**Kick-off: remote-controlled tracked slope mower**

Contractors and councils mow road banks, dykes and orchards that are too steep for a ride-on and too large for a brushcutter. They want a tracked mower that one person steers by radio from safe ground. We will sell it through dealers, about 300 a year.

What it has to do:

- Cut a 1,000 mm swath. Cutting height is set from the transmitter, from 30 mm or lower to 130 mm or higher.
- Work on banks of 35 degrees in any direction, and manage short climbs of 45 degrees.
- Travel at 2.5 km/h or more on the level.
- Mow for 2.5 hours before it needs fuel or charge.
- If the power for the cutter fails, still drive 100 m up a 35 degree bank to reach the operator.
- Take up no more than 1.6 m by 1.7 m of trailer bed, stay under 0.75 m high to pass below branches, and weigh no more than 450 kg.
- Take a 1,500 N push at the front, against a post or tree.
- Respond to the radio at 100 m. Loss of signal must stop everything, and the cutter must stand still within 5 s.
- Keep blade tips at or below the 96 m/s of ISO 5395.
- Keep any electric power circuit at or below 60 V DC, so that dealers' mechanics can work on it.

It lives outdoors in wet grass, mud and dust, and hits stones. Blades and tracks must be changeable at a dealer's with ordinary tools.

This is a middle-priced machine. Cost matters, but a day lost in the season costs the customer more than a dearer bearing.

We are a sheet and tube fabricator. At this volume there is no money for our own moulds or casting patterns. We also can't machine a whole frame after welding, so whatever must run true has to find its own alignment. Buy whatever the market already makes well.

The designer's answer:

**What the bank asks of the machine**

I plan on 385 kg, or 3,777 N. On 35 degrees the slope pulls with 3,777 x sin 35 = 2,166 N. With a tenth of the wheel load as rolling resistance, the tracks need 2,475 N together. At 45 degrees they need 2,940 N. Sideways, a low, wide machine is the answer: if nothing stands higher than the distance from its middle to the outer tread, it can't tip at 45 degrees.

**Deck between the tracks**

A deck ahead of the tracks would cut right up to a wall. But a 1,000 mm cutter needs a deck about 1.1 m long, which leaves at most 0.6 m of the permitted length for the tracks. So the deck hangs between them. Its sides are 1,100 mm apart, and each clears its track by 20 mm. The price is a strip of 250 mm on each side that the machine rolls over but doesn't cut.

The frame is 40 x 3 mm square tube with its top at 440 mm, open in the middle for the engine. A steel box behind it holds batteries and track motors.

**Petrol for the blades, electricity for the tracks**

Hydraulic track drive dies with the engine, so it can't bring the machine home. Batteries alone would need 8.5 kW x 2.5 h = 21 kWh, about 140 kg of lithium cells, three times the engine's mass and too dear here. I choose a hybrid: the engine turns the cutter and a 3 kW generator, and 48 V feeds the tracks. Four 20 Ah lead batteries hold 960 Wh.

**One cutter at 1,800 rpm**

At 96 m/s a 1,000 mm cutter may turn at 1,833 rpm. A small engine at 3,000 rpm would need a reduction and a separate spindle. A 764 cc V-twin with its governor sealed at 1,800 rpm gives 8.5 kW, or 45 N m, and carries the cutter on its own crankshaft. The tips run at 94 m/s. A belt from a 180 mm to a 90 mm pulley turns the generator at 3,600 rpm.

Two swinging blades give way to stones. Each weighs 0.55 kg with its centre at 409 mm, so it pulls with 0.55 x 0.409 x 188.5² = 8 kN. Countersunk shoulder bolts carry them, and nothing hangs below the blades. These run 5.5 mm above the deck's lower edge. Two layers of slit rubber flaps close front and rear, each covering the other's slits.

**Lifting the engine with the deck**

With the engine fixed, its drive would have to follow 131 mm of deck travel. I lift deck, engine and generator together: 122 kg, plus 10 kg of wet clippings. Two upright actuators would lift only on one cross line and leave the pitching to the guides. Instead, one actuator on each side pushes a tie bar that turns two bell cranks, so front and rear rise together on four links.

At the top the links lie 25 degrees below level. Half the weight, 647 N, then presses each guide rod sideways with 647 / tan 25 = 1.4 kN, or an estimated 1.8 kN with friction. The 25 mm rod is bent over the 105 mm between its foot and its liner: 1,800 x 105 / 1,520 mm³ = 124 MPa, about a third of the yield of S355; fatigue at the foot's weld is still to be worked out. The actuator needs about 1.9 kN without friction and an estimated 2.65 kN with it, against 3 kN rated.

Since the frame isn't machined, the guide bushes sit loosely in their brackets, held by a spring. Only the lower one has a liner and bears, so the rod can't cock.

**Track drive**

I buy 180 x 72 x 41 tracks. A nine-tooth sprocket moves one 648 mm a turn, so 80 rpm gives 3.1 km/h. Each 1.5 kW motor gives 6 N m through a 30:1 worm at 77 %: 138 N m rated, 276 peak. The pitch radius is 103 mm, so 35 degrees takes 128 N m a side and 45 degrees takes 151. A spring-applied brake must hold the machine when power goes; its torque isn't specified yet, and 45 degrees takes 3,777 x sin 45 x 0.103 / 2 / 30 = 4.6 N m.

Hung on the reducer alone, the 28 mm shaft would see the peak pull of 2.68 kN at 157 mm: 195 MPa in bending, before any track tension. A self-aligning flange bearing on a bolted plate therefore carries the outer end, and accepts what welding does to the frame. Inside the keyway a 24 mm circle of shaft remains, where 276 N m makes 102 MPa in C45, with bending and the keyway's notch still to be added.

In reverse the upper run carries the pull round the idler, which is then pushed back with about 4.5 kN. An M16 bolt behind a sliding square tube takes this. It gives 25 mm back to slacken the track and 40 mm forward for stretch.

**Wheels without a mould**

Cast or moulded wheels need tooling. Each wheel is two 3 mm dishes, spun and welded to a turned hub, with the guide teeth passing between them at 3 mm a side. Two sealed 6204 bearings run on a fixed axle. The eight wheels carry 472 N each on the level. There is no suspension; the rubber and the low speed must do.

**How the pieces are made**

Most plates are laser-cut in S235, and highly loaded ones such as cranks, links and cutter bar in S355. Thin sheet housings are folded in DC01, 2 mm for the box and 1.5 mm for the tank. Frame tubes are sawn, and the uprights notched for rail and beam. Shafts, hubs and bushes are turned. The sprocket hub is small enough to bore and broach after welding. Bolts through the guide brackets and bumper pass welded sleeves, so that they don't crush the 3 mm tube walls. Most welded steel is powder coated; the road wheels are zinc plated.

**Stopping, wiring and fuel**

A fifth battery supplies starter, actuators and controls at 12 V. The stop button, or loss of radio, opens the contactor, closes the brakes and earths the ignition. The generator then works on a resistor and slows the cutter, so no clutch is needed. The box would screen the radio, so both aerials stand outside it. Conduits to the deck hang in loops that allow its full drop.

The tank holds 57 x 263 x 900 mm, about 13 litres. A baffle with a check valve keeps a sump round the tap on side slopes.

**Assembly and service**

Frame, beams and box become one weldment. Wheels, gearmotors and sprockets go in, then the tracks, with the idlers unbolted. The deck is built on a bench with engine, belt and cutter, raised from below and hung on its links. Batteries and controls follow under the hinged lid. A jack bolt tightens the belt from above, and each blade comes off with one bolt.

**Check against the brief**

- Swath: met, 1,000 mm. Cutting height: met, 20 to 151 mm.
- 35 degrees: drive torque not yet shown. Straight uphill takes 128 of 138 N m, on a guessed rolling resistance, and 415 kg would use up the rating. Turning on the bank draws on the peak torque; this, the motors' heat and the grip on wet grass are to be tested. If the motors overheat, larger ones are needed. Sideways, no part of the machine is as high as the 737 mm from its middle to the outer tread. The engine's lubrication at this angle is to be tested; its maker must approve it, or another engine is needed.
- 45 degrees: only as a short climb, since 151 N m exceeds the rating. The grip it needs, tan 45 = 1.0, isn't shown; tracks that slip must get a sharper tread. Nose first I estimate that it rears at 46.5 degrees with the deck down, to be tested. With the deck fully up and a full tank the estimate is 42.7, so there the target is missed. Neither figure leaves enough for a bump or a jerk at the sticks, so climbs beyond 35 degrees are made tail first, with the batteries uphill. With the deck up and a full tank the centre of mass lies an estimated 308 mm high, 284 mm ahead of the rearmost road wheels' axles and 553 mm behind the foremost. Tail first the machine therefore rears only at arctan (553 / 308) = 61 degrees, to be tested. A tilt sensor on the control board stops the tracks gently at 38 degrees nose up, 4.7 short of rearing, and the controller then allows only the way back. How well the sensor reads through the engine's shaking is to be tested.
- Speed: met, 3.1 km/h.
- Running time: about 12 litres lie above the tap, 3 hours at 4 litres an hour, to be tested. On a long side slope with the tap uphill, only the sump's share, less than 4.8 litres, reaches the engine. That lasts 1.2 hours at most, so there the target is missed unless the machine turns round now and then. The remedy is a small pump that may run dry and lifts petrol from the tank's left end into the sump. Its place, its unions in the tank, its hoses and its supply must be worked out before release; the model doesn't have it.
- Return without engine: 2,475 N x 100 m is 69 Wh, about 105 with losses. Charged batteries hold 960 nominal, and even half of that is enough. The climb itself is to be tested, as above.
- Size: met, 1,415 mm long with the tracks fully stretched, 1,500 wide, 643 high. Mass: 385 kg estimated, to be weighed.
- Front push: met; 1,500 N midway between the stays makes 72 MPa in the bumper tube, and at its outer end, 463 mm beyond a stay, 267 MPa, below the 355 of its steel. A post in line with a track can touch the track first; the idler's fork and bolt there are sized for 4.5 kN.
- Tip speed: 94 m/s at 1,800 rpm; without load the governor must stay below 1,833 rpm, to be measured before it is sealed. Voltage: 48 V nominal and about 58 V on charge; peaks when braking are to be tested. If they pass 60 V, a voltage-controlled switch must connect the brake resistor during the peaks while driving too.
- Cutter stop: 4 s estimated, to be tested. Radio range, and that loss of signal stops everything: to be tested.
- Blade and track changes: ordinary spanners and hexagon keys fit; access to the blades' nuts above the bar is to be tested.
- Wet, mud and dust: the vented box still needs a spray and dust test.
- Price: not costed.

Two weak spots remain. When the generator takes 3 kW, at most 5.5 kW is left for the blades; if they stall in thick grass, its regulator must take less. And the actuators have little force in reserve at the top, where flatter links would also limit any higher cut.

design.py (build123d, millimetres) builds the pieces and their assembly, and ends with product, the parts list, where each made piece names the folder of its shop programs. Its other words: bodies: what moves as one, the first standing still; joins: how the copies of a body hold; joints: a tree, each at 0 in the pose drawn; stops: copies that meet at the end of a range; loops: pins that close a linkage; couples: gears, screws, belts and cables; cables: drawn only; order: each copy with the way it comes from, and how far; show: about six seconds of the product at work; yearly: how many are made in a year; spec: the ratings, loads, sizes and flows of such a product; drives: what moves each axis; tools: tool points with their payload. Part 1 of 5:

FILE: design.py
"""Remote-controlled tracked hybrid slope mower: two rubber tracks, a V-twin on a lifting round deck, 1,000 mm cut."""

import math
from functools import cache

from build123d import *


# x points to the bumper, y to the machine's left; sizes across are given for the left side.

# Rubber track 180 x 72 x 41; heights are measured outward from its pitch line
TRACK_WIDTH, TRACK_PITCH, TRACK_LINKS = 180, 72, 41
TRACK_Y = 660
TRACK_INSIDE, TRACK_EDGE, TRACK_CROWN, TRACK_TREAD, TRACK_GUIDE = -4, 8, 14, 28, -28
TRACK_BAR = 26  # core bar, and the gap between the guide teeth
TRACK_POCKET = 42

# Running gear
SPROCKET_X, SPROCKET_Z, SPROCKET_TEETH = -591, 232, 9
SPROCKET_R = SPROCKET_TEETH * TRACK_PITCH / (2 * math.pi)
SPROCKET_TIP_R, SPROCKET_T, SPROCKET_FLANK = 113, 20, 50
SPROCKET_HOLE, SPROCKET_HOLE_R = 26, 58
WHEEL_D, WHEEL_PITCH, WHEEL_COUNT = 150, 279, 4
WHEEL_Z = WHEEL_D / 2 - TRACK_INSIDE + TRACK_TREAD
IDLER_D, IDLER_X, IDLER_Z = 166, 538, 267
DISH_T, DISH_R, DISH_DEEP, DISH_Y = 3, 6, 27, 36  # DISH_Y: the hollow's floor, from the wheel's middle
HUB_D, HUB_BORE, HUB_L, HUB_COLLAR = 60, 40, 124, 65  # the dishes stop on the collar
BEARING_BORE, BEARING_D, BEARING_W, BEARING_RING = 20, 47, 14, 28.6  # 6204
BEARING_SHAFT, BEARING_SEAT, ROLLER_SEAT = BEARING_BORE + 0.01, BEARING_D - 0.02, BEARING_D - 0.04  # k5, N7, and tighter in acetal
AXLE_D, AXLE_THREAD, AXLE_THREAD_L = 25, 10, 25
AXLE_SEAT, SPACER_BORE = BEARING_BORE - 0.02, BEARING_BORE - 0.07  # the standing inner rings slide; the spacers are pressed on
BEARING_FLOAT, AXLE_PLAY = 0.1, 0.3  # at each side of an inner ring, and at each end of an axle
LEAD, SMALL_LEAD, THREAD_LEAD, CENTRE_HOLE = 0.5, 0.3, 1.5, 5  # chamfers on turned ends and bores
DISH_HOLE = HUB_D + 0.2
ROLLER_X, ROLLER_D, ROLLER_W, ROLLER_Y = -30, 104, 30, 33
ROLLER_LIP, ROLLER_LIP_BORE, ROLLER_RECESS, ROLLER_RECESS_DEEP, ROLLER_EDGE = 8, 41, 72, 3, 2
ROLLER_THREAD, ROLLER_THREAD_L = 12, 28
CARRIER_HALF = ROLLER_Y + ROLLER_LIP + BEARING_W
POST_OVER = 22
BEAM_X, BEAM_TOP, BEAM_W, BEAM_T = -22.5, 192, 144, 4
BEAM_HALF_TOP, BEAM_HALF_FOOT, BEAM_DEEP = 429, 468, 127
SCALLOP_W, SCALLOP_H = 186, 24
BEAM_INSIDE = BEAM_W - 2 * BEAM_T
AXLE_L = BEAM_INSIDE - 2 * AXLE_PLAY
SPACER_L = (AXLE_L - HUB_L) / 2 - BEARING_FLOAT
WHEEL_XS = [BEAM_X + WHEEL_PITCH * (k - (WHEEL_COUNT - 1) / 2) for k in range(WHEEL_COUNT)]

# Tensioner
SLEEVE, SLEEVE_WALL, SLEEVE_X, SLEEVE_L, SLEEVE_CAP_T = 50, 4, 177, 206, 15  # the cap is as thick as an M16 nut
SHANK_X, PLUG_T = 208, 6
TENSION_Z, TENSION_THREAD, TENSION_BOLT_L = BEAM_TOP + SLEEVE / 2, 16, 100
FORK_T, FORK_R, FORK_TILT, FORK_REACH, FORK_NOSE, FORK_H, FORK_NOSE_H = 6, 8, 12, 116, 24, 100, 70
SHANK_L = IDLER_X - FORK_REACH / math.cos(math.radians(FORK_TILT)) + (IDLER_Z - TENSION_Z) * math.tan(math.radians(FORK_TILT)) - SHANK_X

# Frame
TUBE, TUBE_WALL = 40, 3
RAIL_Y, RAIL_Z, RAIL_END, FRONT_X = 485, 420, 407, 525
FRONT_HALF = RAIL_Y - (FRONT_X - RAIL_END)
MITRE = 22.5
RAIL_OUT, RAIL_IN = RAIL_Y + TUBE / 2, RAIL_Y - TUBE / 2
CRUSH_D, CRUSH_BORE, CRUSH_HOLE = 18, 10.5, 18.25  # sleeves that keep bolts from crushing the tubes
UPRIGHT_XS, UPRIGHT_L, UPRIGHT_LEAN, VENT = (-416, 383), 280, 24, 4
UPRIGHT_RISE, UPRIGHT_RUN = RAIL_Z - TUBE / 2 - BEAM_TOP, TRACK_Y - BEAM_W / 2 - RAIL_OUT
CROSS_Z = 314  # the cross tube between the rear uprights
CROSS_HALF = (RAIL_OUT + UPRIGHT_RUN / 2 - TUBE / 2 / math.cos(math.radians(UPRIGHT_LEAN))
              - (CROSS_Z - BEAM_TOP - UPRIGHT_RISE / 2) * math.tan(math.radians(UPRIGHT_LEAN)))
CLEAR = {3: 3.4, 4: 4.5, 5: 5.5, 6: 6.6, 8: 9, 10: 11, 12: 13.5}  # clearance holes
COARSE = {3: 0.5, 4: 0.7, 5: 0.8, 6: 1, 8: 1.25, 10: 1.5, 12: 1.75, 16: 2, 20: 2.5}  # thread pitches

# Bumper
BUMPER_D, BUMPER_WALL, BUMPER_X, BUMPER_Z = 40, 2.5, 650, 434
BUMPER_HALF, BUMPER_END, BUMPER_BEND, BUMPER_R = 596, 165, 45, 80
BUMPER_BOLT_Y, BUMPER_SPARE_Y = 138, 215
STRIP_T, STRIP_L = 10, 540
DEFLECTOR_W, DEFLECTOR_T, DEFLECTOR_TOP, DEFLECTOR_LOW, DEFLECTOR_SLOPE = 560, 3, 87, 34, 48  # heights from the tube's axis
DEFLECTOR_BACK = BUMPER_X - FRONT_X - TUBE / 2 - STRIP_T
STAY_Y, STAY_T, STAY_H = 250, 6, 32

# Track drive
DRIVE_PLATE_T, CHEEK_X, CHEEK_W, CHEEK_H, CHEEK_BOLT_X, CHEEK_BOLT_ZS = 6, -450, 66, 88, -430, (223, 263)
DRIVE_PLATE_REAR, DRIVE_PLATE_LOW, DRIVE_PLATE_STEP = 47, 52, (72, 100)
DRIVE_PLATE_Y = TRACK_Y + BEAM_W / 2 - DRIVE_PLATE_T
GUSSET_L, GUSSET_H = 90, 76
UNIT_SIDE, UNIT_BOLTS, UNIT_FLANGE, UNIT_HUB, UNIT_H = 86, 64, 12, 25.5, 33.3  # UCF204
REDUCER_Y, REDUCER_R, REDUCER_W, REDUCER_HUB_L, WORM_OFFSET, WORM_RATIO = 443, 74, 112, 120, 75, 30  # size 75 worm reducer
WORM_R, WORM_END, BELL_D, BELL_L = 18, 86, 120, 28
FLANGE_D, FLANGE_PILOT, FLANGE_PCD, FLANGE_T = 140, 95, 115, 12  # B5 flange 140
MOTOR_SEAT, MOTOR_D, MOTOR_L, BRAKE_L = 112, 110, 170, 42
SHAFT_D, SHAFT_COLLAR_D, SHAFT_KEY, SHAFT_KEY_DEEP, HUB_KEYWAY = 28, 35, (8, 7, 50), 4, 17.3  # DIN 6885
SHAFT_START = REDUCER_Y - REDUCER_HUB_L / 2 + 2
SPROCKET_HUB_D, SPROCKET_HUB_COLLAR, SPROCKET_HUB_STEP, SPROCKET_HUB_L = 50, 60, 14, 53  # ends 3.7 short of the outer bearing
SET_SCREW = (8, 12)
SPROCKET_HUB_Y = TRACK_Y - SPROCKET_T / 2 - SPROCKET_HUB_STEP
SHAFT_STEPS = [y - SHAFT_START for y in (REDUCER_Y + REDUCER_HUB_L / 2, SPROCKET_HUB_Y, SPROCKET_HUB_Y + SPROCKET_HUB_L, DRIVE_PLATE_Y - 4)]
SHAFT_KEY_AT = [REDUCER_Y - SHAFT_START, (SHAFT_STEPS[1] + SHAFT_STEPS[2]) / 2]
END_WASHER_D, END_WASHER_BORE, END_WASHER_T = 36, 11.5, 6

# Lift
LIFT_Y, CRANK_X, PLATE_T = 510, 238, 6
CRANK_UPPER, CRANK_LOWER, CRANK_RS = (18, 94), (-105, -82), (27, 14, 15)
PIVOT_PIN, PIVOT_HOLE, PIVOT_BUSH_D, PIVOT_BUSH_FLANGE, PIVOT_BUSH_L, PIVOT_GRIP = 16, 16.25, 20, 30, 9.7, 50
PIN, PIN_HOLE, TIE_BUSH_D, TIE_BUSH_L = 10, 10.5, 14, 21
PRESS, PLAY = 0.05, 0.15
TIE_W, TIE_T, TIE_TOP, TIE_EAR, TIE_SETBACK = 28, 3, 19, 12, 17
TIE_Z = RAIL_Z + CRANK_UPPER[1]
ACTUATOR_Z, ACTUATOR_REAR, ACTUATOR_FRONT = 585, -382, -10
ACTUATOR_CLOSED, ACTUATOR_STROKE = 286, 90  # between its end switches
TIE_LUG_W, TIE_LUG_FOOT, EYE_R = 52, 2, 13
POST_T, POST_SHAPE = 10, [(-13, 0), (-13, -193), (57, -162), (57, -145), (15, -50), (13, 0)]
LINK_W, LINK_HOLE, LINK_SLEEVE_D, LINK_SLEEVE_L = 28, 16.5, 16, 6.6
DECK_LUG_AHEAD, DECK_LUG_H, DECK_LUG_W = 10, 32, 40
GUIDE_X, GUIDE_Y, GUIDE_D, GUIDE_L, GUIDE_THREAD, GUIDE_THREAD_L = 15, 418, 25, 343, 20, 30
GUIDE_GROUND = GUIDE_D - 0.07  # f7 with its chrome
FOOT_L, FOOT_W, GUIDE_FOOT_T, FOOT_BOLTS = 215, 55, 10, 172
BRACKET_T, BRACKET_R, BRACKET_H, BRACKET_W, BRACKET_TIP_W, BRACKET_TIP, BRACKET_Z, BRACKET_BOLTS = 6, 10, 80, 96, 52, 28, 408, 62
GUIDE_BUSH_D, GUIDE_BUSH_L, GUIDE_BUSH_FLANGE, GUIDE_BUSH_FLANGE_T, GUIDE_BUSH_BORE = 33, 15, 40, 4, 28.01  # H7
LINER_BORE, LINER_D = 25.04, 28.05  # ISO 3547 bush 25 x 28 x 15
SPRING_D, SPRING_WIRE, SPRING_COILS, SPRING_FREE = 37, 4, 5, 72
SPRING_L = BRACKET_H - 2 * BRACKET_T - 2 * GUIDE_BUSH_FLANGE_T

# Deck
DECK_X, DECK_Z, DECK_R, DECK_HALF, DECK_T, DECK_DEEP = 10, 245, 620, 550, 4, 110
DECK_TRAVEL = (-120, 11)  # cutting height 20 to 150
DECK_SIDE_HALF = 298  # the sides reach past the ends of rims and skirts
RIM_T, RIM_H, RIM_ANGLE = 3, 30, 123.3
SKIRT_T, SKIRT_ANGLE, SKIRT_BOLTS, SKIRT_BOLT_STEP, SKIRT_BOLT_Z, SKIRT_SLIT = 4, 124.2, 18, 6.6, -19, 2
SKIRT_TOP, SKIRT_HOLE, CLAMP_H = -7, 7, 24
SKIRT_BOLT_ANGLES = [SKIRT_BOLT_STEP * (k - (SKIRT_BOLTS - 1) / 2) for k in range(SKIRT_BOLTS)]
CLAMP_ANGLE, INNER_SKIRT_ANGLE = 120, 125.6
SKIRT_SLIT_ANGLES, INNER_SLIT_ANGLES = [[a + SKIRT_BOLT_STEP / 2 for a in SKIRT_BOLT_ANGLES[first:-first:2]] for first in (1, 2)]  # each layer covers the other's slits
RIB_FRONT, RIB_REAR, RIB_REAR_HALF, RIB_FOOT, RIB_END_FOOT, RIB_FLAT = 125, -350, 488, -54, -28, 200  # inner faces of the cross ribs
BELT_WALL_Y, BELT_WALL_T, BELT_WALL_FLANGE, BELT_COVER_HOLE = 108, 3, 28, 53
BELT_COVER_BOLT_IN, BELT_COVER_BOLT_STEP = 18, 212
LINK_L = math.dist(CRANK_LOWER, (DECK_LUG_AHEAD, DECK_Z + DECK_LUG_H - RAIL_Z))
ENGINE_BOLTS, ENGINE_OPENING, VEE = 180, 60, 42
CRANK_D, CRANK_SHOULDER, CRANK_END, CRANK_KEY, CRANK_KEYWAY = 25.4, -8, -80, (6.35, 6.35, 63), 15.9  # 1 inch shaft, 7/16-20 UNF
CRANK_KEY_FLOOR, CRANK_THREAD = CRANK_KEYWAY - 0.2 - CRANK_KEY[1], 11.1
GEN_OFFSET, GEN_BOLTS, GEN_SLOT, GEN_OPENING, GEN_SHAFT, GEN_KEY = 263, 100, 40, 34, 19, (6, 6, 25)
GEN_FOOT, GEN_FOOT_T, JACK_X, JACK_Z, JACK_BOLT_L, JACK_LUG = 124, 18, -178, 11, 60, (36, 22, 10)  # the jack bolt pushes the foot back
BELT_Z, BELT_W, BELT_H, BELT_TOP, BELT_FLANK, PULLEY_DS, PULLEY_L = -25, 12.7, 10, 2.75, 19, (180, 90), 32  # XPA
CUTTER_HUB_D, CUTTER_HUB_NECK, CUTTER_HUB_L, CUTTER_HUB_FLANGE, CUTTER_SPIGOT, CUTTER_SPIGOT_L, CUTTER_PCD = 96, 50, 50, 20, 46, 7, 74
CUTTER_RECESS, CUTTER_RECESS_DEEP, CUTTER_BOLT_L = END_WASHER_D + 1, 14, 38.1  # hides the centre bolt
BAR_T, BAR_W, BAR_END_W, BAR_PIVOT = 8, 100, 64, 320
BAR_Z = CRANK_SHOULDER - PULLEY_L - CUTTER_HUB_L
CUT, BLADE_T, BLADE_W, BLADE_SHANK_W, BLADE_EDGE_L, BLADE_BEVEL, BLADE_LAND, BLADE_HOLE = 1000, 6, 72, 52, 110, 30, 0.5, 24.25
CUTTER_RPM = 1800  # the sealed speed of the governor: 94 m/s at the tips, where ISO 5395 allows 96
BLADE_L = round(math.sqrt((CUT / 2) ** 2 - (BLADE_W / 2) ** 2)) - BAR_PIVOT
BLADE_BOLT_HEAD, BLADE_JOURNAL, BLADE_SPIGOT, BLADE_THREAD, BLADE_THREAD_L, BLADE_SOCKET = 31, 24, 18, 16, 25, (8, 5)
BLADE_PLAY, BLADE_SPIGOT_L, BLADE_SPIGOT_FIT, BLADE_SINK = 0.5, BAR_T - 0.5, 0.03, BLADE_BOLT_HEAD + 0.1
SHEET = 2
COVER_L, COVER_HALF, COVER_H, COVER_FLANGE, COVER_BOLTS, COVER_BOLT_IN = 140, 135, 180, 28, 104, 18
COVER_SLOT, COVER_SLOT_L, COVER_SLOT_STEP, COVER_SLOT_ZS = 7, 52, 18, (56, 122)
LEVER_X, LEVER_Y, LEVER_Z, LEVER_BRACKET_W, LEVER_BRACKET_T, LEVER_FOOT, LEVER_FOOT_BOLT, LEVER_BOLTS = -238, 200, 140, 70, 3, 42, 31, 40
LEVER_T, LEVER_R, LEVER_HUB, LEVER_ARM_T, LEVER_SWING = 16, 34, (8, 16), 6, 30
CLIP_X, CLIP_Y, CLIP_D, CLIP_W, CLIP_BOLT, CONDUIT_D = -235, 290, 26, 15, 24, 21  # conduit NW 17, bore 16.5

# Box; its pieces are measured from the lower front edge of its floor
BOX_X, BOX_Z, BOX_L, BOX_H, BOX_HALF = -436, 320, 256, 302, 545
LEDGE_Z, WELL_HALF, WELL_T, LEDGE_W, WELL_DEEP, WELL_BEND_Z, WELL_SLOPE, WELL_CORNER = 137, 560, 4, 25, 160, -75, 18, 40
ARCH_HALF, ARCH_FOOT, ARCH_SPLAY = 300, 400, 70
BOX_FLANGE, BACK_H = 20, 175
LID_FLAT, LID_LIP_Z, LID_SCREW_Z, LID_SCREW_YS = 138, 145, 158, (-517, 0, 517)
LID_KNEE_Z = BOX_H - (BOX_L + SHEET - LID_FLAT)
PANEL_X, STOP_Y, METER_Y, BUTTON_YS = -180, 0, -154, (-299, -446)
STOP_HOLE, LEGEND_T, BUTTON_HOLE, METER_CUT = 22.5, 1, 19.4, (30, 52)
HINGE_Y, HINGE_L, HINGE_W, HINGE_K, HINGE_SCREWS, HINGE_SCREW_X = 440, 60, 40, 8, 40, 10
LID_OPEN, HINGE_STOP_R = 125, 9  # the hinges stop the lid 14 degrees past its balance
FAN_AT, PETALS, PETAL_IN, PETAL_OUT, PETAL_W = (-86, 221), 12, 12, 51, 11.8
FILTER_AT, FILTER_SIDE, FILTER_SCREWS, FILTER_CUT = (-74, 217), 100, 86, 74
SOCKET_ATS, SOCKET_SCREWS, SOCKET_DEEP = [(-156, 227), (-156, 176)], 42, 22
SOCKET_CUTS, SOCKET_POLES = [(28, 20), (24, 14)], [3, 2]  # 48 V and 12 V: neither takes the other's plug
LABEL_AT, LABEL_SIZE, LABEL_T, LABEL_SCREW_IN = (-192, 93), (104, 72), 1, 5
GLAND_Y, GLAND_Z, GLAND_D, GLAND_H, GLAND_THREAD_L, HORN_AT = 470, 272, 32, 35, 9, (517, 207)
SMALL_GLAND_Y, SMALL_GLAND_Z, SMALL_GLAND_D, SMALL_GLAND_H, SMALL_GLAND_THREAD_L = 497, 162, 12, 20, 8
AERIAL_AT, REAR_AERIAL_AT = (-505, 207), (-190, 224)  # one on the front wall, one upright under the floor
EARTH_AT = (-17, 120)
DRAIN_D, DRAIN_IN = 8, 16  # a drain in each corner of the floor, so that one is lowest on any slope
MOTOR_OPENING, MOTOR_SHIFT, COLLAR_D, COLLAR_BORE, COLLAR_T = 126, 6, 148, BELL_D - 0.6, 4  # a rubber collar shuts each opening
BATTERY, BATTERY_X, BATTERY_STEP, BATTERY_COUNT = (181, 77, 170), -146, 77.2, 5  # 12 V 20 Ah
TRAY_W, TRAY_H, TRAY_END_W, POLE_X, POLE_STEP, POLE_H = 186, 25, 160, 76.5, 50, 6
FOAM, FOAM_GAP = (150, 12, 18), 8  # a strip at each end of the tray takes up the batteries' tolerance
STRAP_W, STRAP_T, STRAP_HALF, STRAP_BOLT_Y, STRAP_BOLT_L, PAD_T, PAD_W = 40, 8, 224, 210, 200, 5, 30
STRAP_Z = 2 * SHEET + BATTERY[2] + PAD_T
DRIVER, DRIVER_AT, DRIVER_SCREWS = (190, 105, 55), (-130, 297), (176, 80)
DRIVER_STUD_X, DRIVER_STUD_STEP, STUD_H, FOOT_T = -62, 20, 8, 3  # terminal studs and mounting feet of the bought electrics
RESISTOR, RESISTOR_X, RESISTOR_SCREWS = (40, 160, 22), -28, 176
# The controls are screwed to the front wall above the batteries, in reach under the open lid
CONTROLS_Z = 238
FUSE_SCREWS, FUSE_H, FUSE_STUDS, CONTACTOR_H, CONTACTOR_STUDS, RELAYS, ISOLATOR = 96, 24, 60, 52, 19, (92, 62), (56, 56, 30)
HOLDER_ATS = {"Main fuse": (243, 210), "Generator fuse": (243, 266), "Starter fuse": (-168, 266), "Battery shunt": (-168, 210)}
BLADE_FUSES_Y, BLADE_FUSES_H, BLADE_FUSE_STEP, BLADE_FUSES_SCREWS, ISOLATOR_Y, ISOLATOR_SCREWS = -1, 22, 14, 74, -290, 72
BOARD, BOARD_T, BOARD_Y, BOARD_SCREWS, STANDOFF_L = (100, 120), 1.6, 122, (90, 110), 10
TILT_SENSOR = (16, 16, 5)  # on the middle of the board
PLUG_X, PLUG_STEP, PLUG_H = 41, 19, 7  # sockets along the board's lower and upper edges, no two alike
PLUGS = {name: (s * PLUG_X, PLUG_STEP * (2 - k)) for s, names in ((-1, ("contactor", "left driver", "right driver", "supply", "receiver")),
         (1, ("horn", "stop", "power", "start", "fan"))) for k, name in enumerate(names)} | {"relays": (0, -52)}
CONTACTOR_Y, CONTACTOR_SCREWS, RELAY_Y, RELAY_SCREWS, RECEIVER_Y, RECEIVER_SCREWS = 341, 68, -64, 76, 36, 58
CLINCH = {3: 4.2, 4: 5.4, 5: 6.4, 6: 8.7}  # holes of self-clinching parts

# Fuel tank, measured from its middle on the box's front wall
TANK_Z, TANK_H, TANK_HALF, TANK_BACK, TANK_FRONT, TANK_T = 473, 266, 450, 18, 78, 1.5
TANK_EAR, TANK_EAR_ZS, TANK_BOLT_Y, TANK_BOLT_ZS = 34, (-20, 95), 472, (2, 78)
FILLER_X, FILLER_Y, FILLER_D, FILLER_BORE, FILLER_L, FILLER_PITCH, FILLER_THREAD_L = 46, -395, 42, 32, 22, 2, 11
TAP_Y, TAP_Z, TAP_BOSS_D, TAP_BOSS_L, TAP_THREAD, TAP_RING = -215, -108, 22, 12, 10, (10.2, 14, 1)
BAFFLE_Y, BAFFLE_WEIR, BAFFLE_TAB, VALVE_Z, VALVE_D, VALVE_SPIGOT, VALVE_BORE, VALVE_L = -130, 25, 230, -116, 20, 16, 10, 30

TRANSMITTER_AT = (-511, 32)

RISE = (Align.CENTER, Align.CENTER, Align.MIN)
HANG = (Align.CENTER, Align.CENTER, Align.MAX)


# ---------------------------------------------------------------- sketches that several pieces share

def polar(r, angle):
    return Vector(r * math.cos(math.radians(angle)), r * math.sin(math.radians(angle)))


def outline(*points):
    """A polygon; a third number rounds that corner."""
    corners = [tuple(p)[:2] for p in points]
    turning = sum(a[0] * b[1] - a[1] * b[0] for a, b in zip(corners, corners[1:] + corners[:1]))
    with BuildSketch() as shape:
        Polygon(*(corners if turning > 0 else corners[::-1]), align=None)
        for x, y, r in [p for p in points if isinstance(p, tuple) and len(p) == 3]:
            fillet(shape.vertices().sort_by_distance((x, y, 0))[0], r)
    return shape.sketch


def mirrored(*points):
    """A polygon from its half on the +x side."""
    return outline(*points, *[(-p[0], *p[1:]) for p in reversed(points)])


def folded(points, t, r):
    """The section of sheet t thick whose middle runs through the points, bent to the inside radius r."""
    line = [Vector(p) for p in points]
    normals = [Vector(a.Y - b.Y, b.X - a.X).normalized() for a, b in zip(line, line[1:])]
    sides = ([], [])
    for p, a, b in zip(line, normals[:1] + normals, normals + normals[-1:]):
        turn = a.cross(b).Z
        for side, sign in zip(sides, (1, -1)):
            q = p + (a + b) * (sign * t / 2 / (1 + a.dot(b)))
            side.append((q.X, q.Y, r if sign * turn > 0 else r + t) if abs(turn) > 1e-6 else (q.X, q.Y))
    return outline(*sides[0], *reversed(sides[1]))


def wraps(circles):
    """For circles (x, y, r) in anticlockwise order: the angles at which a taut band meets and leaves each."""
    leave = [math.degrees(math.atan2(b[1] - a[1], b[0] - a[0]) - math.acos((a[2] - b[2]) / math.dist(a[:2], b[:2])))
             for a, b in zip(circles, circles[1:] + circles[:1])]
    return [(a, a + (b - a) % 360) for a, b in zip(leave[-1:] + leave, leave)]


def wrapped(circles, grow=0):
    """The face inside a taut band round the circles."""
    arcs = [[Vector(x, y) + polar(r + grow, a) for a in (on, (on + off) / 2, off)] for (x, y, r), (on, off) in zip(circles, wraps(circles))]
    with BuildSketch() as shape:
        with BuildLine():
            for arc, following in zip(arcs, arcs[1:] + arcs[:1]):
                ThreePointArc(*arc)
                Line(arc[2], following[0])
        make_face()
    return shape.sketch


def square_tube(size, wall, start, end, mitres=(0, 0)):
    with BuildPart() as tube:
        with BuildSketch(Plane.YZ.offset(start - size)):
            RectangleRounded(size, size, 2 * wall)
            RectangleRounded(size - 2 * wall, size - 2 * wall, wall, mode=Mode.SUBTRACT)
        extrude(amount=end - start + 2 * size)
        split(bisect_by=Plane((start, 0, 0), z_dir=polar(1, -mitres[0])), keep=Keep.TOP)
        split(bisect_by=Plane((end, 0, 0), z_dir=polar(1, -mitres[1])), keep=Keep.BOTTOM)
    return tube.part


def blind_thread(d, deep):
    """The room of a tapped blind hole that runs down from z = 0, with its core hole and drill point."""
    core, floor = (d - COARSE[d]) / 2, deep + 4 * COARSE[d]
    with BuildPart() as room:
        revolve(Plane.XZ * outline((0, 0), (d / 2 + LEAD, 0), (d / 2, -LEAD), (d / 2, -deep), (core, -deep), (core, -floor),
                                   (0, -floor - core * math.tan(math.radians(20)))), Axis.Z)
    return room.part


def bush(d, bore, length, flange=0, flange_t=0, lead=LEAD):
    """A turned bush that stands on z = 0, its flange below."""
    with BuildPart() as part:
        Cylinder(d / 2, length, align=RISE)
        if flange:
            Cylinder(flange / 2, flange_t, align=RISE)
        Cylinder(bore / 2, length, align=RISE, mode=Mode.SUBTRACT)
        ends = part.edges().filter_by(GeomType.CIRCLE).group_by(Axis.Z)
        chamfer(ends[0] + ends[-1], lead)
    return part.part


def ring_segment(outer, t, angle, top, height):
    with BuildPart() as segment:
        revolve(Plane.XZ.rotated((0, 0, -angle / 2)) * outline((outer - t, top), (outer, top), (outer, top - height), (outer - t, top - height)), Axis.Z, angle)
    return segment.part


def at(origin, z=(0, 0, 1), x=None):
    """The place whose z axis points along z."""
    return Plane(origin, x or ((0, 1, 0) if abs(Vector(z).normalized().X) > 0.99 else (1, 0, 0)), z).location


def radial(r, angle, z):
    return at(polar(r, angle) + Vector(0, 0, z), polar(1, angle), (0, 0, 1))


# ---------------------------------------------------------------- frame and bumper

@cache
def make_side_rail():
    with BuildPart() as rail:
        add(square_tube(TUBE, TUBE_WALL, BOX_X, RAIL_END, (0, MITRE)))
        with BuildSketch(Plane.XZ):
            with GridLocations(2 * CRANK_X, 0, 2, 1):
                Circle(PIVOT_HOLE / 2)
            with Locations((GUIDE_X, 0)), GridLocations(BRACKET_BOLTS, 0, 2, 1):
                Circle(CRUSH_HOLE / 2)
        extrude(amount=TUBE, both=True, mode=Mode.SUBTRACT)
    return rail.part


CORNER_L = (FRONT_X - RAIL_END) * math.sqrt(2)


@cache
def make_corner_tube():
    return square_tube(TUBE, TUBE_WALL, 0, CORNER_L, (-MITRE, MITRE))


@cache
def make_front_tube():
    with BuildPart() as tube:
        add(square_tube(TUBE, TUBE_WALL, -FRONT_HALF, FRONT_HALF, (-MITRE, MITRE)))
        with BuildSketch(Plane.XZ):
            for y, d in ((BUMPER_BOLT_Y, CRUSH_HOLE), (BUMPER_SPARE_Y, CLEAR[10])):
                with GridLocations(2 * y, 0, 2, 1):
                    Circle(d / 2)
        extrude(amount=TUBE, both=True, mode=Mode.SUBTRACT)
    return tube.part


@cache
def make_cross_tube():
    return square_tube(TUBE, TUBE_WALL, -CROSS_HALF, CROSS_HALF, (UPRIGHT_LEAN, -UPRIGHT_LEAN))


@cache
def make_crush_sleeve():
    return bush(CRUSH_D, CRUSH_BORE, TUBE, lead=SMALL_LEAD)


@cache
def make_upright():
    with BuildPart() as upright:
        add(square_tube(TUBE, TUBE_WALL, -UPRIGHT_L / 2, UPRIGHT_L / 2))
        with BuildSketch():  # notches for the corners of rail and beam
            with PolarLocations(0, 2, UPRIGHT_LEAN), Locations((UPRIGHT_RISE / 2, -UPRIGHT_RUN / 2)):
                RectangleRounded(2 * TUBE, 2 * TUBE, 2 * TUBE_WALL, align=(Align.MIN, Align.MAX))
        extrude(amount=TUBE, both=True, mode=Mode.SUBTRACT)
        Cylinder(VENT / 2, TUBE, align=RISE, mode=Mode.SUBTRACT)  # vent for welding
    return upright.part


@cache
def make_track_beam():
    leg, bend = (BEAM_W - BEAM_T) / 2, 2 * BEAM_T + 2
    with BuildSketch() as skirt:
        add(mirrored((BEAM_HALF_FOOT, -BEAM_DEEP, 4), (BEAM_HALF_TOP, -bend), (BEAM_HALF_TOP, 1)))
        radius = (SCALLOP_W ** 2 / 4 + SCALLOP_H ** 2) / (2 * SCALLOP_H)
        with Locations((0, SCALLOP_H - BEAM_DEEP - radius)), GridLocations(WHEEL_PITCH, 0, WHEEL_COUNT - 1, 1):
            Circle(radius, mode=Mode.SUBTRACT)
        with Locations((0, WHEEL_Z - BEAM_TOP)), GridLocations(WHEEL_PITCH, 0, WHEEL_COUNT, 1):
            Circle(CLEAR[AXLE_THREAD] / 2, mode=Mode.SUBTRACT)
    with BuildPart() as beam:
        extrude(Plane.YZ * folded([(-leg, -BEAM_DEEP), (-leg, -BEAM_T / 2), (leg, -BEAM_T / 2), (leg, -BEAM_DEEP)], BEAM_T, BEAM_T), BEAM_HALF_FOOT, both=True)
        extrude(Plane.XZ * skirt.sketch, BEAM_W, both=True, mode=Mode.INTERSECT)
    return beam.part


@cache
def make_bumper_tube():
    end = polar(BUMPER_END, 90 + BUMPER_BEND) + Vector(0, BUMPER_HALF)
    with BuildPart() as tube:
        with BuildLine() as path:
            FilletPolyline((end.X, -end.Y), (0, -BUMPER_HALF), (0, BUMPER_HALF), end, radius=BUMPER_R)
        with BuildSketch(Plane((end.X, -end.Y, 0), z_dir=polar(1, 90 - BUMPER_BEND))):
            Circle(BUMPER_D / 2)
            Circle(BUMPER_D / 2 - BUMPER_WALL, mode=Mode.SUBTRACT)
        sweep(path=path.wire())
    return tube.part


@cache
def make_deflector():
    back, top = DEFLECTOR_T / 2 - DEFLECTOR_BACK, DEFLECTOR_TOP - DEFLECTOR_T / 2
    touch = polar((BUMPER_D + DEFLECTOR_T) / 2, 90 - DEFLECTOR_SLOPE)
    ridge, end = touch.X - (top - touch.Y) / math.tan(math.radians(DEFLECTOR_SLOPE)), touch + polar(4, -DEFLECTOR_SLOPE)
    with BuildPart() as deflector:
        extrude(Plane.XZ * folded([(back, -DEFLECTOR_LOW), (back, top), (ridge, top), (end.X, end.Y)], DEFLECTOR_T, DEFLECTOR_T), DEFLECTOR_W / 2, both=True)
        with BuildSketch(Plane.YZ.offset(back)):
            with Locations((0, RAIL_Z - BUMPER_Z)), GridLocations(2 * BUMPER_BOLT_Y, 0, 2, 1):
                Circle(CLEAR[12] / 2)
        extrude(amount=DEFLECTOR_T, both=True, mode=Mode.SUBTRACT)
    return deflector.part


@cache
def make_bumper_strip():
    with BuildPart() as strip:
        with BuildSketch():
            RectangleRounded(STRIP_L, TUBE, 8)
            with GridLocations(2 * BUMPER_BOLT_Y, 0, 2, 1):
                Circle(10 / 2, mode=Mode.SUBTRACT)  # M10
        extrude(amount=STRIP_T)
    return strip.part


@cache
def make_bumper_stay():
    with BuildPart() as stay:
        with BuildSketch():
            with Locations((DEFLECTOR_T - DEFLECTOR_BACK, 0)):
                Rectangle(DEFLECTOR_BACK - DEFLECTOR_T - BUMPER_D / 4, STAY_H, align=(Align.MIN, Align.CENTER))
            Circle(BUMPER_D / 2, mode=Mode.SUBTRACT)
        extrude(amount=STAY_T / 2, both=True)
    return stay.part


# ---------------------------------------------------------------- track and wheels

TRACK_WHEELS = [(x, z, r) for x, z, r in (
    (SPROCKET_X, SPROCKET_Z, SPROCKET_R), (WHEEL_XS[0], WHEEL_Z, WHEEL_D / 2 - TRACK_INSIDE),
    (WHEEL_XS[-1], WHEEL_Z, WHEEL_D / 2 - TRACK_INSIDE), (IDLER_X, IDLER_Z, IDLER_D / 2 - TRACK_INSIDE))]
UPPER_RUN = polar(1, wraps(TRACK_WHEELS)[0][0])  # square to the upper run
ROLLER_Z = round(SPROCKET_Z + (SPROCKET_R + TRACK_INSIDE - ROLLER_D / 2 - (ROLLER_X - SPROCKET_X) * UPPER_RUN.X) / UPPER_RUN.Y, 1)


def track_places(phase):
    """A place at each link: x along the track, z outward; the first lies behind the sprocket."""
    path = wrapped(TRACK_WHEELS).wire()
    first = path.param_at_point((SPROCKET_X - SPROCKET_R, SPROCKET_Z, 0))
    spots = [(first + (k + phase) / TRACK_LINKS) % 1 for k in range(TRACK_LINKS)]
    sense = 1 if (path % first).Y < 0 else -1
    return [at(path @ u, ((path % u).Y * sense, -(path % u).X * sense, 0), path % u * sense) for u in spots]


@cache
def make_rubber_track():
    half, gap = TRACK_WIDTH / 2, TRACK_BAR / 2
    with BuildPart() as lug:
        loft([Plane.XY.offset(1) * mirrored((29, 9), (29, 36), (19, 46), (19, half - 0.5)),
              Plane.XY.offset(TRACK_TREAD + 3) * mirrored((22, 18), (22, 30), (9, 44), (9, half - 14))], ruled=True)
    with BuildPart() as guide:
        loft([Plane.XY.offset(TRACK_GUIDE) * mirrored((8, gap + 3), (8, 25)), Plane.XY.offset(2) * mirrored((19, gap - 0.5), (19, 31))], ruled=True)
        mirror(about=Plane.XZ)
        Cylinder(gap, 2 * gap + 8, rotation=(90, 0, 0))
    with BuildPart() as pocket:
        with Locations((0, 0, TRACK_CROWN - 3)):
            Box(TRACK_POCKET, TRACK_BAR - 2, 22, align=HANG)
        extrude(outline((19, 8), (0, 2), (-19, 8), (-7, 0), (-19, -8), (0, -2), (19, -8), (7, 0)), 20)  # slits that let mud out
    with BuildPart() as tread:
        extrude(wrapped(TRACK_WHEELS, TRACK_TREAD), half, both=True)
    links, gaps = track_places(0), track_places(0.5)
    with BuildPart() as track:
        extrude(wrapped(TRACK_WHEELS, TRACK_EDGE), half, both=True)
        extrude(wrapped(TRACK_WHEELS, TRACK_CROWN), 56, both=True)
        extrude(wrapped(TRACK_WHEELS, TRACK_INSIDE), half, both=True, mode=Mode.SUBTRACT)
        add([place * pocket.part for place in gaps], mode=Mode.SUBTRACT)
        add([place * guide.part for place in links])
        add([place * lug.part & tread.part for place in links + [place * Rot(0, 0, 180) for place in gaps]])
    return track.part


def dish(d):
    with BuildPart() as part:
        middle = (d - DISH_T) / 2
        revolve(Plane.XZ * folded([(DISH_HOLE / 2, -DISH_T / 2), (middle, -DISH_T / 2), (middle, DISH_DEEP)], DISH_T, DISH_R), Axis.Z)
    return part.part


@cache
def make_wheel_dish():
    return dish(WHEEL_D)


@cache
def make_idler_dish():
    return dish(IDLER_D)


@cache
def make_wheel_hub():
    with BuildPart() as hub:
        Cylinder(HUB_D / 2, HUB_L)
        Cylinder(HUB_COLLAR / 2, 2 * (DISH_Y - DISH_T))
        with Locations((0, 0, HUB_L / 2), at((0, 0, -HUB_L / 2), (0, 0, -1))):
            CounterBoreHole(HUB_BORE / 2, BEARING_SEAT / 2, BEARING_W)  # seats for 6204
        ends = hub.edges().filter_by(GeomType.CIRCLE).group_by(Axis.Z)
        chamfer(ends[0] + ends[-1], LEAD)
    return hub.part


def axle(seat, half, shoulder, thread, thread_l):
    with BuildPart() as part:
        Cylinder(seat / 2, 2 * half)
        chamfer(part.edges().filter_by(GeomType.CIRCLE), LEAD)
        Cylinder(AXLE_D / 2, 2 * shoulder)
        with Locations((0, 0, half), at((0, 0, -half), (0, 0, -1))):
            add(blind_thread(thread, thread_l), mode=Mode.SUBTRACT)
    return part.part


@cache
def make_wheel_axle():
    return axle(AXLE_SEAT, AXLE_L / 2, HUB_L / 2 - BEARING_W - BEARING_FLOAT, AXLE_THREAD, AXLE_THREAD_L)


@cache
def make_wheel_spacer():
    return bush(AXLE_D, SPACER_BORE, SPACER_L)


@cache
def make_carrier_axle():
    return axle(BEARING_SHAFT, CARRIER_HALF, CARRIER_HALF - BEARING_W, ROLLER_THREAD, ROLLER_THREAD_L)


@cache
def make_carrier_post():
    with BuildPart() as post:
        add(square_tube(SLEEVE, SLEEVE_WALL, BEAM_TOP - ROLLER_Z, POST_OVER))
        Cylinder(AXLE_D / 2, SLEEVE, mode=Mode.SUBTRACT)
    return post.part


CIRCLIP_T, CIRCLIP_GROOVE, CIRCLIP_SLOT = 1.75, 49.5, 1.85  # DIN 472, 47


@cache
def make_carrier_roller():
    with BuildPart() as roller:
        Cylinder(ROLLER_D / 2, ROLLER_W, align=RISE)
        chamfer(roller.edges().filter_by(GeomType.CIRCLE), ROLLER_EDGE)
        with Locations((0, 0, ROLLER_W)):
            CounterBoreHole(ROLLER_LIP_BORE / 2, ROLLER_SEAT / 2, ROLLER_W - ROLLER_LIP)
            Cylinder(ROLLER_RECESS / 2, ROLLER_RECESS_DEEP, align=HANG, mode=Mode.SUBTRACT)
        with Locations((0, 0, ROLLER_W - ROLLER_RECESS_DEEP)):
            Cone(ROLLER_SEAT / 2, ROLLER_SEAT / 2 + LEAD, LEAD, align=HANG, mode=Mode.SUBTRACT)
        with Locations((0, 0, ROLLER_LIP + BEARING_W)):
            Cylinder(CIRCLIP_GROOVE / 2, CIRCLIP_SLOT, align=RISE, mode=Mode.SUBTRACT)
    return roller.part


@cache
def make_tension_sleeve():
    return square_tube(SLEEVE, SLEEVE_WALL, 0, SLEEVE_L)


@cache
def make_sleeve_cap():
    with BuildPart() as cap:
        with BuildSketch():
            RectangleRounded(SLEEVE, SLEEVE, 2 * SLEEVE_WALL)
            Circle(TENSION_THREAD / 2, mode=Mode.SUBTRACT)
        extrude(amount=SLEEVE_CAP_T)
    return cap.part


@cache
def make_fork_shank():
    return square_tube(TUBE, TUBE_WALL, 0, SHANK_L, (0, -FORK_TILT))


@cache
def make_shank_plug():
    with BuildPart() as plug:
        with BuildSketch():
            RectangleRounded(TUBE - TUBE_WALL, TUBE - TUBE_WALL, 1.5 * TUBE_WALL)
        extrude(amount=PLUG_T)
    return plug.part


@cache
def make_idler_fork():
    web, leg, flat = FORK_T / 2 - FORK_REACH, (BEAM_INSIDE + FORK_T) / 2, FORK_T + FORK_R + 4 - FORK_REACH
    with BuildPart() as fork:
        extrude(folded([(FORK_NOSE, -leg), (web, -leg), (web, leg), (FORK_NOSE, leg)], FORK_T, FORK_R), FORK_H / 2, both=True)
        with BuildSketch(Plane.XZ):
            add(outline((-FORK_REACH - 1, FORK_H / 2), (flat, FORK_H / 2), (FORK_NOSE, FORK_NOSE_H / 2, 12),
                        (FORK_NOSE, -FORK_NOSE_H / 2, 12), (flat, -FORK_H / 2), (-FORK_REACH - 1, -FORK_H / 2)))
            Circle(CLEAR[AXLE_THREAD] / 2, mode=Mode.SUBTRACT)
        extrude(amount=AXLE_L, both=True, mode=Mode.INTERSECT)
    return fork.part


# ---------------------------------------------------------------- track drive

@cache
def make_sprocket():
    seat = TRACK_BAR / 2 + 0.05
    touch = Vector(SPROCKET_R, 0) + polar(seat, 90 + SPROCKET_FLANK)
    tip = touch + polar(2 * TRACK_BAR, SPROCKET_FLANK)
    with BuildSketch() as gap:
        add(outline(touch, tip, (tip.X, -tip.Y), (touch.X, -touch.Y)))
        with Locations((SPROCKET_R, 0)):
            Circle(seat)
    with BuildPart() as sprocket:
        with BuildSketch():
            Circle(SPROCKET_TIP_R)
            with PolarLocations(0, SPROCKET_TEETH, 180):
                add(gap.sketch, mode=Mode.SUBTRACT)
            with PolarLocations(SPROCKET_HOLE_R, 6):
                Circle(SPROCKET_HOLE / 2, mode=Mode.SUBTRACT)
            Circle(SPROCKET_HUB_D / 2 + 0.2, mode=Mode.SUBTRACT)
        extrude(amount=SPROCKET_T)
    return sprocket.part


@cache
def make_sprocket_hub():
    with BuildPart() as hub:
        add(bush(SPROCKET_HUB_D, SHAFT_D, SPROCKET_HUB_L, SPROCKET_HUB_COLLAR, SPROCKET_HUB_STEP))
        Box(HUB_KEYWAY, SHAFT_KEY[0], SPROCKET_HUB_L, align=(Align.MIN, Align.CENTER, Align.MIN), mode=Mode.SUBTRACT)
        with Locations(at((0, 0, SPROCKET_HUB_STEP / 2), (1, 0, 0))):  # M8, over the key
            Cylinder(SET_SCREW[0] / 2, SPROCKET_HUB_COLLAR, align=RISE, mode=Mode.SUBTRACT)
    return hub.part


SHAFT_FIT = 0.02


@cache
def make_drive_shaft():
    with BuildPart() as shaft:
        Cylinder(BEARING_BORE / 2 - SHAFT_FIT / 2, SHAFT_STEPS[3], align=RISE)
        Cylinder(SHAFT_D / 2 - SHAFT_FIT / 2, SHAFT_STEPS[2], align=RISE)
        with Locations((0, 0, SHAFT_STEPS[0])):
            Cylinder(SHAFT_COLLAR_D / 2, SHAFT_STEPS[1] - SHAFT_STEPS[0], align=RISE)
        steps = shaft.edges().filter_by(GeomType.CIRCLE).group_by(Axis.Z)
        chamfer([rings.sort_by(SortBy.RADIUS)[-1] for rings in (steps[0], steps[3], steps[4])], LEAD)
        with BuildSketch(Plane.YZ.offset(SHAFT_D / 2 - SHAFT_KEY_DEEP)):
            with Locations(*[(0, z) for z in SHAFT_KEY_AT]):
                SlotOverall(SHAFT_KEY[2], SHAFT_KEY[0], rotation=90)
        extrude(amount=SHAFT_KEY_DEEP, mode=Mode.SUBTRACT)
        with Locations(at((0, 0, 0), (0, 0, -1))):
            add(blind_thread(AXLE_THREAD, AXLE_THREAD_L), mode=Mode.SUBTRACT)
        with Locations((0, 0, SHAFT_STEPS[3])):
            Cone(0, CENTRE_HOLE / 2, CENTRE_HOLE / 2, align=HANG, mode=Mode.SUBTRACT)
    return shaft.part


@cache
def make_end_washer():
    with BuildPart() as washer:
        Cylinder(END_WASHER_D / 2, END_WASHER_T, align=RISE)
        Hole(END_WASHER_BORE / 2)
    return washer.part


@cache
def make_drive_plate():
    front, top, foot = CHEEK_X + CHEEK_W - SPROCKET_X, BEAM_TOP + CHEEK_H - SPROCKET_Z, BEAM_TOP + 1 - SPROCKET_Z
    with BuildPart() as plate:
        with BuildSketch():
            add(outline((-DRIVE_PLATE_REAR, top, 8), (-DRIVE_PLATE_REAR, -DRIVE_PLATE_LOW, 8), (DRIVE_PLATE_STEP[0], -DRIVE_PLATE_LOW, 8),
                        (DRIVE_PLATE_STEP[1], foot + 10, 6), (CHEEK_X - SPROCKET_X - 8, foot + 10, 4), (CHEEK_X - SPROCKET_X, foot), (front, foot), (front, top, 8)))
            with GridLocations(UNIT_BOLTS, UNIT_BOLTS, 2, 2):
                Circle(CLEAR[10] / 2, mode=Mode.SUBTRACT)
            with Locations(*[(CHEEK_BOLT_X - SPROCKET_X, z - SPROCKET_Z) for z in CHEEK_BOLT_ZS]):
                Circle(CLEAR[10] / 2, mode=Mode.SUBTRACT)
        extrude(amount=DRIVE_PLATE_T / 2, both=True)
    return plate.part


@cache
def make_drive_cheek():
    with BuildPart() as cheek:
        with BuildSketch():
            add(outline((0, 0), (CHEEK_W, 0), (CHEEK_W, CHEEK_H, 8), (0, CHEEK_H, 8)))
            with Locations(*[(CHEEK_BOLT_X - CHEEK_X, z - BEAM_TOP) for z in CHEEK_BOLT_ZS]):
                Circle(CLEAR[10] / 2, mode=Mode.SUBTRACT)
        extrude(amount=PLATE_T / 2, both=True)
    return cheek.part


@cache
def make_drive_gusset():
    with BuildPart() as gusset:
        extrude(outline((0, 0), (GUSSET_L, 0), (GUSSET_L, 12), (12, GUSSET_H), (0, GUSSET_H)), PLATE_T / 2, both=True)
    return gusset.part


# The gearmotor is bought and: z is the output axis, and the worm stands along y.
@cache
def make_reducer_case():
    worm = Plane((WORM_OFFSET, 0, 0), (1, 0, 0), (0, 1, 0))
    with BuildPart() as case:
        Cylinder(REDUCER_R, REDUCER_W - 12)
        fillet(case.edges().filter_by(GeomType.CIRCLE), 8)
        Cylinder(56, REDUCER_W)
        with Locations(worm.offset(-WORM_END)):
            Cylinder(37, WORM_END + MOTOR_SEAT, align=RISE)
        with Locations(*[worm.offset(y) for y in range(-66, 70, 12)]):  # cooling ribs
            Cylinder(46, 4)
        with Locations(worm.offset(MOTOR_SEAT)):
            Cylinder(BELL_D / 2, BELL_L, align=HANG)
        Cylinder(REDUCER_R - 8, 48, mode=Mode.SUBTRACT)  # oil bath
        Cylinder(22.55, REDUCER_W, mode=Mode.SUBTRACT)
        with Locations(worm.offset(6 - WORM_END)):
            Cylinder(12.55, WORM_END + MOTOR_SEAT, align=RISE, mode=Mode.SUBTRACT)
        with Locations(worm):
            Cylinder(WORM_R + 5, 90, mode=Mode.SUBTRACT)
    return case.part


@cache
def make_reducer_flange():
    reach = WELL_HALF - WELL_T - REDUCER_Y - REDUCER_W / 2
    with BuildPart() as flange:
        Cylinder(FLANGE_D / 2, FLANGE_T, align=HANG)
        Cylinder(46, reach, align=HANG)
        Cylinder(FLANGE_PILOT / 2, 3, align=RISE)
        chamfer(flange.edges().group_by(Axis.Z)[-1], LEAD)
        Hole(38)
        with PolarLocations(FLANGE_PCD / 2, 4, 45):
            Hole(8 / 2)
    return flange.part

@cache
def make_worm_wheel():
    with BuildPart() as wheel:
        Cylinder(22.5, REDUCER_HUB_L)
        Cylinder(WORM_OFFSET - WORM_R - 0.5, 47.6)
        Cylinder(SHAFT_D / 2, REDUCER_HUB_L, mode=Mode.SUBTRACT)
        Box(HUB_KEYWAY, SHAFT_KEY[0], REDUCER_HUB_L, align=(Align.MIN, Align.CENTER, Align.CENTER), mode=Mode.SUBTRACT)
    return wheel.part


@cache
def make_worm():
    with BuildPart() as worm:
        with Locations((0, 0, 6.2 - WORM_END)):
            Cylinder(12.5, WORM_END + MOTOR_SEAT - 6.2, align=RISE)
        Cylinder(WORM_R, 89.6)
    return worm.part


@cache
def make_motor_stator():
    with BuildPart() as stator:
        with BuildSketch():
            Circle(MOTOR_D / 2)
            with PolarLocations(MOTOR_D / 2, 20):
                Rectangle(8, 8, mode=Mode.SUBTRACT)
        extrude(amount=MOTOR_L)
        with Locations((0, 0, 6), (0, 0, MOTOR_L - 6)):
            Cylinder(MOTOR_D / 2, 12)
        Cylinder(12.55, MOTOR_L, align=RISE, mode=Mode.SUBTRACT)
        with Locations((0, 0, MOTOR_L / 2)):
            Cylinder(30, MOTOR_L - 40, mode=Mode.SUBTRACT)
    return stator.part


@cache
def make_motor_rotor():
    with BuildPart() as rotor:
        Cylinder(12.5, MOTOR_L + 20, align=RISE)
        with Locations((0, 0, MOTOR_L / 2)):
            Cylinder(29.5, MOTOR_L - 40.4)
    return rotor.part


@cache
def make_motor_brake():
    with BuildPart() as brake:  # spring-applied brake and Hall sensors under one cap
        Cylinder(MOTOR_D / 2 - 7, BRAKE_L, align=RISE)
        fillet(brake.edges().group_by(Axis.Z)[-1], 6)
        Cylinder(12.6, 21, align=RISE, mode=Mode.SUBTRACT)
    return brake.part


@cache
def make_motor_collar():
    with BuildPart() as collar:  # grips the reducer's bell
        with BuildSketch():
            with Locations((0, -MOTOR_SHIFT / 2)):
                SlotCenterToCenter(MOTOR_SHIFT, COLLAR_D, rotation=90)
            Circle(COLLAR_BORE / 2, mode=Mode.SUBTRACT)
        extrude(amount=COLLAR_T)
    return collar.part


@cache
def make_flange_bearing_housing():
    with BuildPart() as housing:
        with BuildSketch():
            RectangleRounded(UNIT_SIDE, UNIT_SIDE, (UNIT_SIDE - UNIT_BOLTS) / 2)
        extrude(amount=UNIT_FLANGE)
        with Locations((0, 0, UNIT_FLANGE)):
            Cone(29.5, 27.6, UNIT_HUB - UNIT_FLANGE, align=RISE)
        with Locations(at((0, 0, 20), (-1, 0, 0))):  # grease nipple
            Cylinder(3.5, 34, align=RISE)
            Cylinder(2.2, 38, align=RISE)
        Hole(BEARING_RING / 2 + 0.05)
        with GridLocations(UNIT_BOLTS, UNIT_BOLTS, 2, 2):
            Hole(12 / 2)
    return housing.part


@cache
def make_flange_bearing_ring():
    with BuildPart() as ring:
        with Locations((0, 0, UNIT_H)):
            Cylinder(BEARING_RING / 2, 31, align=HANG)
        Hole(BEARING_BORE / 2)
    return ring.part


# ---------------------------------------------------------------- lift

@cache
def make_bell_crank():
    with BuildPart() as crank:
        with BuildSketch():
            add(wrapped([(0, 0, CRANK_RS[0]), (*CRANK_UPPER, CRANK_RS[1]), (*CRANK_LOWER, CRANK_RS[2])]))
            for spot, d in (((0, 0), PIVOT_BUSH_D), (CRANK_UPPER, TIE_BUSH_D), (CRANK_LOWER, PIN_HOLE)):
                with Locations(spot):
                    Circle(d / 2, mode=Mode.SUBTRACT)
        extrude(amount=PLATE_T / 2, both=True)
    return crank.part


PIVOT_BUSH_FLANGE_T = LIFT_Y - PLATE_T / 2 - RAIL_OUT


@cache
def make_pivot_bush():
    return bush(PIVOT_BUSH_D + PRESS, PIVOT_PIN + PLAY, PIVOT_BUSH_L, PIVOT_BUSH_FLANGE, PIVOT_BUSH_FLANGE_T, SMALL_LEAD)


@cache
def make_tie_bush():
    return bush(TIE_BUSH_D + PRESS, PIN + PLAY, TIE_BUSH_L, lead=SMALL_LEAD)


@cache
def make_link_sleeve():
    return bush(LINK_SLEEVE_D, PIN_HOLE, LINK_SLEEVE_L, lead=SMALL_LEAD)


@cache
def make_deck_link():
    with BuildPart() as link:
        with BuildSketch():
            with Locations((LINK_L / 2, 0)):
                SlotCenterToCenter(LINK_L, LINK_W)
                with GridLocations(LINK_L, 0, 2, 1):
                    Circle(LINK_HOLE / 2, mode=Mode.SUBTRACT)
        extrude(amount=PLATE_T / 2, both=True)
    return link.part


def lug(width, height, r, t):
    """A tapered lug with its eye at the origin."""
    touch = polar(r, math.degrees(math.atan2(-height, width / 2) + math.acos(r / math.hypot(width / 2, height))))
    with BuildPart() as part:
        with BuildSketch():
            add(mirrored((width / 2, -height), (touch.X, touch.Y)))
            Circle(r)
            Circle(PIN_HOLE / 2, mode=Mode.SUBTRACT)
        extrude(amount=t / 2, both=True)
    return part.part


@cache
def make_deck_lug():
    return lug(DECK_LUG_W, DECK_LUG_H, LINK_W / 2, PLATE_T)


@cache
def make_tie_lug():
    return lug(TIE_LUG_W, ACTUATOR_Z - TIE_Z - TIE_LUG_FOOT, EYE_R, TIE_T)


@cache
def make_tie_bar():
    leg, top = (TIE_W - TIE_T) / 2, TIE_TOP - TIE_T / 2
    with BuildPart() as bar:
        extrude(Plane.YZ * folded([(-leg, -TIE_EAR), (-leg, top), (leg, top), (leg, -TIE_EAR)], TIE_T, TIE_T), CRANK_X + TIE_EAR, both=True)
        with BuildSketch(Plane.XZ):
            SlotCenterToCenter(2 * CRANK_X, 2 * TIE_EAR - 2)
            Rectangle(2 * (CRANK_X - TIE_SETBACK), 2 * TIE_TOP + 2)
            with GridLocations(2 * CRANK_X, 0, 2, 1):
                Circle(PIN_HOLE / 2, mode=Mode.SUBTRACT)
        extrude(amount=TIE_W, both=True, mode=Mode.INTERSECT)
    return bar.part


@cache
def make_actuator_post():
    with BuildPart() as post:
        with BuildSketch():
            add(outline(*POST_SHAPE))
            Circle(EYE_R)
            Circle(PIN_HOLE / 2, mode=Mode.SUBTRACT)
        extrude(amount=POST_T / 2, both=True)
    return post.part


@cache
def make_guide_rod():
    with BuildPart() as rod:
        Cylinder(GUIDE_GROUND / 2, GUIDE_L, align=RISE)
        Cylinder(GUIDE_THREAD / 2, GUIDE_L + GUIDE_THREAD_L, align=RISE)
        steps = rod.edges().filter_by(GeomType.CIRCLE).group_by(Axis.Z)
        chamfer([steps[0][0], steps[1].sort_by(SortBy.RADIUS)[-1]], LEAD)
        chamfer(rod.edges().group_by(Axis.Z)[-1], THREAD_LEAD)
    return rod.part


@cache
def make_guide_foot():
    with BuildPart() as foot:
        with BuildSketch():
            RectangleRounded(FOOT_L, FOOT_W, 8)
            Circle(GUIDE_D / 2 + 0.1, mode=Mode.SUBTRACT)
            with GridLocations(FOOT_BOLTS, 0, 2, 1):
                Circle(CLEAR[10] / 2, mode=Mode.SUBTRACT)
        extrude(amount=GUIDE_FOOT_T)
    return foot.part


@cache
def make_guide_bracket():
    back, half = RAIL_IN - GUIDE_Y, (BRACKET_H - BRACKET_T) / 2
    middle = back - BRACKET_T / 2
    with BuildPart() as bracket:
        extrude(Plane.YZ * folded([(-BRACKET_TIP, half), (middle, half), (middle, -half), (-BRACKET_TIP, -half)], BRACKET_T, BRACKET_R), BRACKET_W / 2, both=True)
        with BuildSketch():
            add(mirrored((BRACKET_TIP_W / 2, -BRACKET_TIP, 6), (BRACKET_W / 2, back - 20), (BRACKET_W / 2, back + 1)))
            Circle(GUIDE_BUSH_D / 2 + 0.25, mode=Mode.SUBTRACT)
        extrude(amount=BRACKET_H, both=True, mode=Mode.INTERSECT)
        with Locations(at((0, back, RAIL_Z - BRACKET_Z), (0, 1, 0))), GridLocations(BRACKET_BOLTS, 0, 2, 1):
            Hole(CLEAR[10] / 2)
    return bracket.part


@cache
def make_guide_bush():
    return bush(GUIDE_BUSH_D, GUIDE_BUSH_BORE, GUIDE_BUSH_L, GUIDE_BUSH_FLANGE, GUIDE_BUSH_FLANGE_T)


@cache
def make_guide_spring():
    with BuildPart() as spring:  # the room of its coils
        Cylinder(SPRING_D / 2, SPRING_L, align=RISE)
        Hole(SPRING_D / 2 - SPRING_WIRE)
    return spring.part


# The actuator is bought: x runs from its rear eye, and the motor points along +y.
ROD_D, BARREL, BARREL_CAP = 22, (134, 252), 4
GEAR_MOTOR = Plane((63, 24, -27), (1, 0, 0), (0, 1, 0))


@cache
def make_actuator_housing():
    with BuildPart() as housing:
        extrude(Plane.XZ * outline((31, 24, 3), (31, -50, 12), (95, -50, 12), (95, 24, 3)), 24, both=True)
        with Locations(at((95, 0, 0), (1, 0, 0))):
            Cylinder(22, BARREL[0] - 95, align=RISE)
            with Locations((0, -22)):
                Box(28, 34, BARREL[0] - 95, align=RISE)  # end switches
        with Locations(GEAR_MOTOR):
            Cylinder(31, 86, align=RISE)
        with Locations(at((62, 0, 0), (1, 0, 0))):
            Cylinder(ROD_D / 2 + 0.05, BARREL[0], align=RISE, mode=Mode.SUBTRACT)
        with Locations(*[at((x, -24, z), (0, -1, 0)) for x, z in ((40, 15), (86, 15), (42, -40), (84, -40))]):
            Hole(3, 2)  # sunk screws
    return housing.part


@cache
def make_actuator_clevis():
    with BuildPart() as clevis:
        with BuildSketch(Plane.XZ):
            Circle(12)
            Rectangle(24, 24, align=(Align.MIN, Align.CENTER))
            Circle(PIN / 2 + 0.05, mode=Mode.SUBTRACT)
        extrude(amount=TIE_W / 2 + TIE_T, both=True)
        Box(40, POST_T + 0.6, 30, mode=Mode.SUBTRACT)
        with BuildSketch(Plane.YZ.offset(23)):
            RectangleRounded(46, 46, 5)
        extrude(amount=8)
        with Locations(at((23, 0, 0), (-1, 0, 0))), GridLocations(36, 36, 2, 2):
            Cylinder(3, 2, align=RISE)
    return clevis.part


@cache
def make_actuator_cap():
    with BuildPart() as cap:
        with Locations(GEAR_MOTOR.offset(86)):
            Cylinder(31, 6, align=RISE)
            Cylinder(13, 8, align=RISE)
        chamfer(cap.edges().filter_by(GeomType.CIRCLE).group_by(Axis.Y)[1].sort_by(SortBy.RADIUS)[-1], 2)
    return cap.part


@cache
def make_actuator_barrel():
    with BuildPart() as barrel:
        with BuildSketch(Plane.YZ.offset(BARREL[0])):
            Circle(20)
            with Locations((0, -22)):
                RectangleRounded(24, 32, 2)
            Circle(ROD_D / 2 + 0.05, mode=Mode.SUBTRACT)
        extrude(amount=BARREL[1] - BARREL[0] - BARREL_CAP)
    return barrel.part
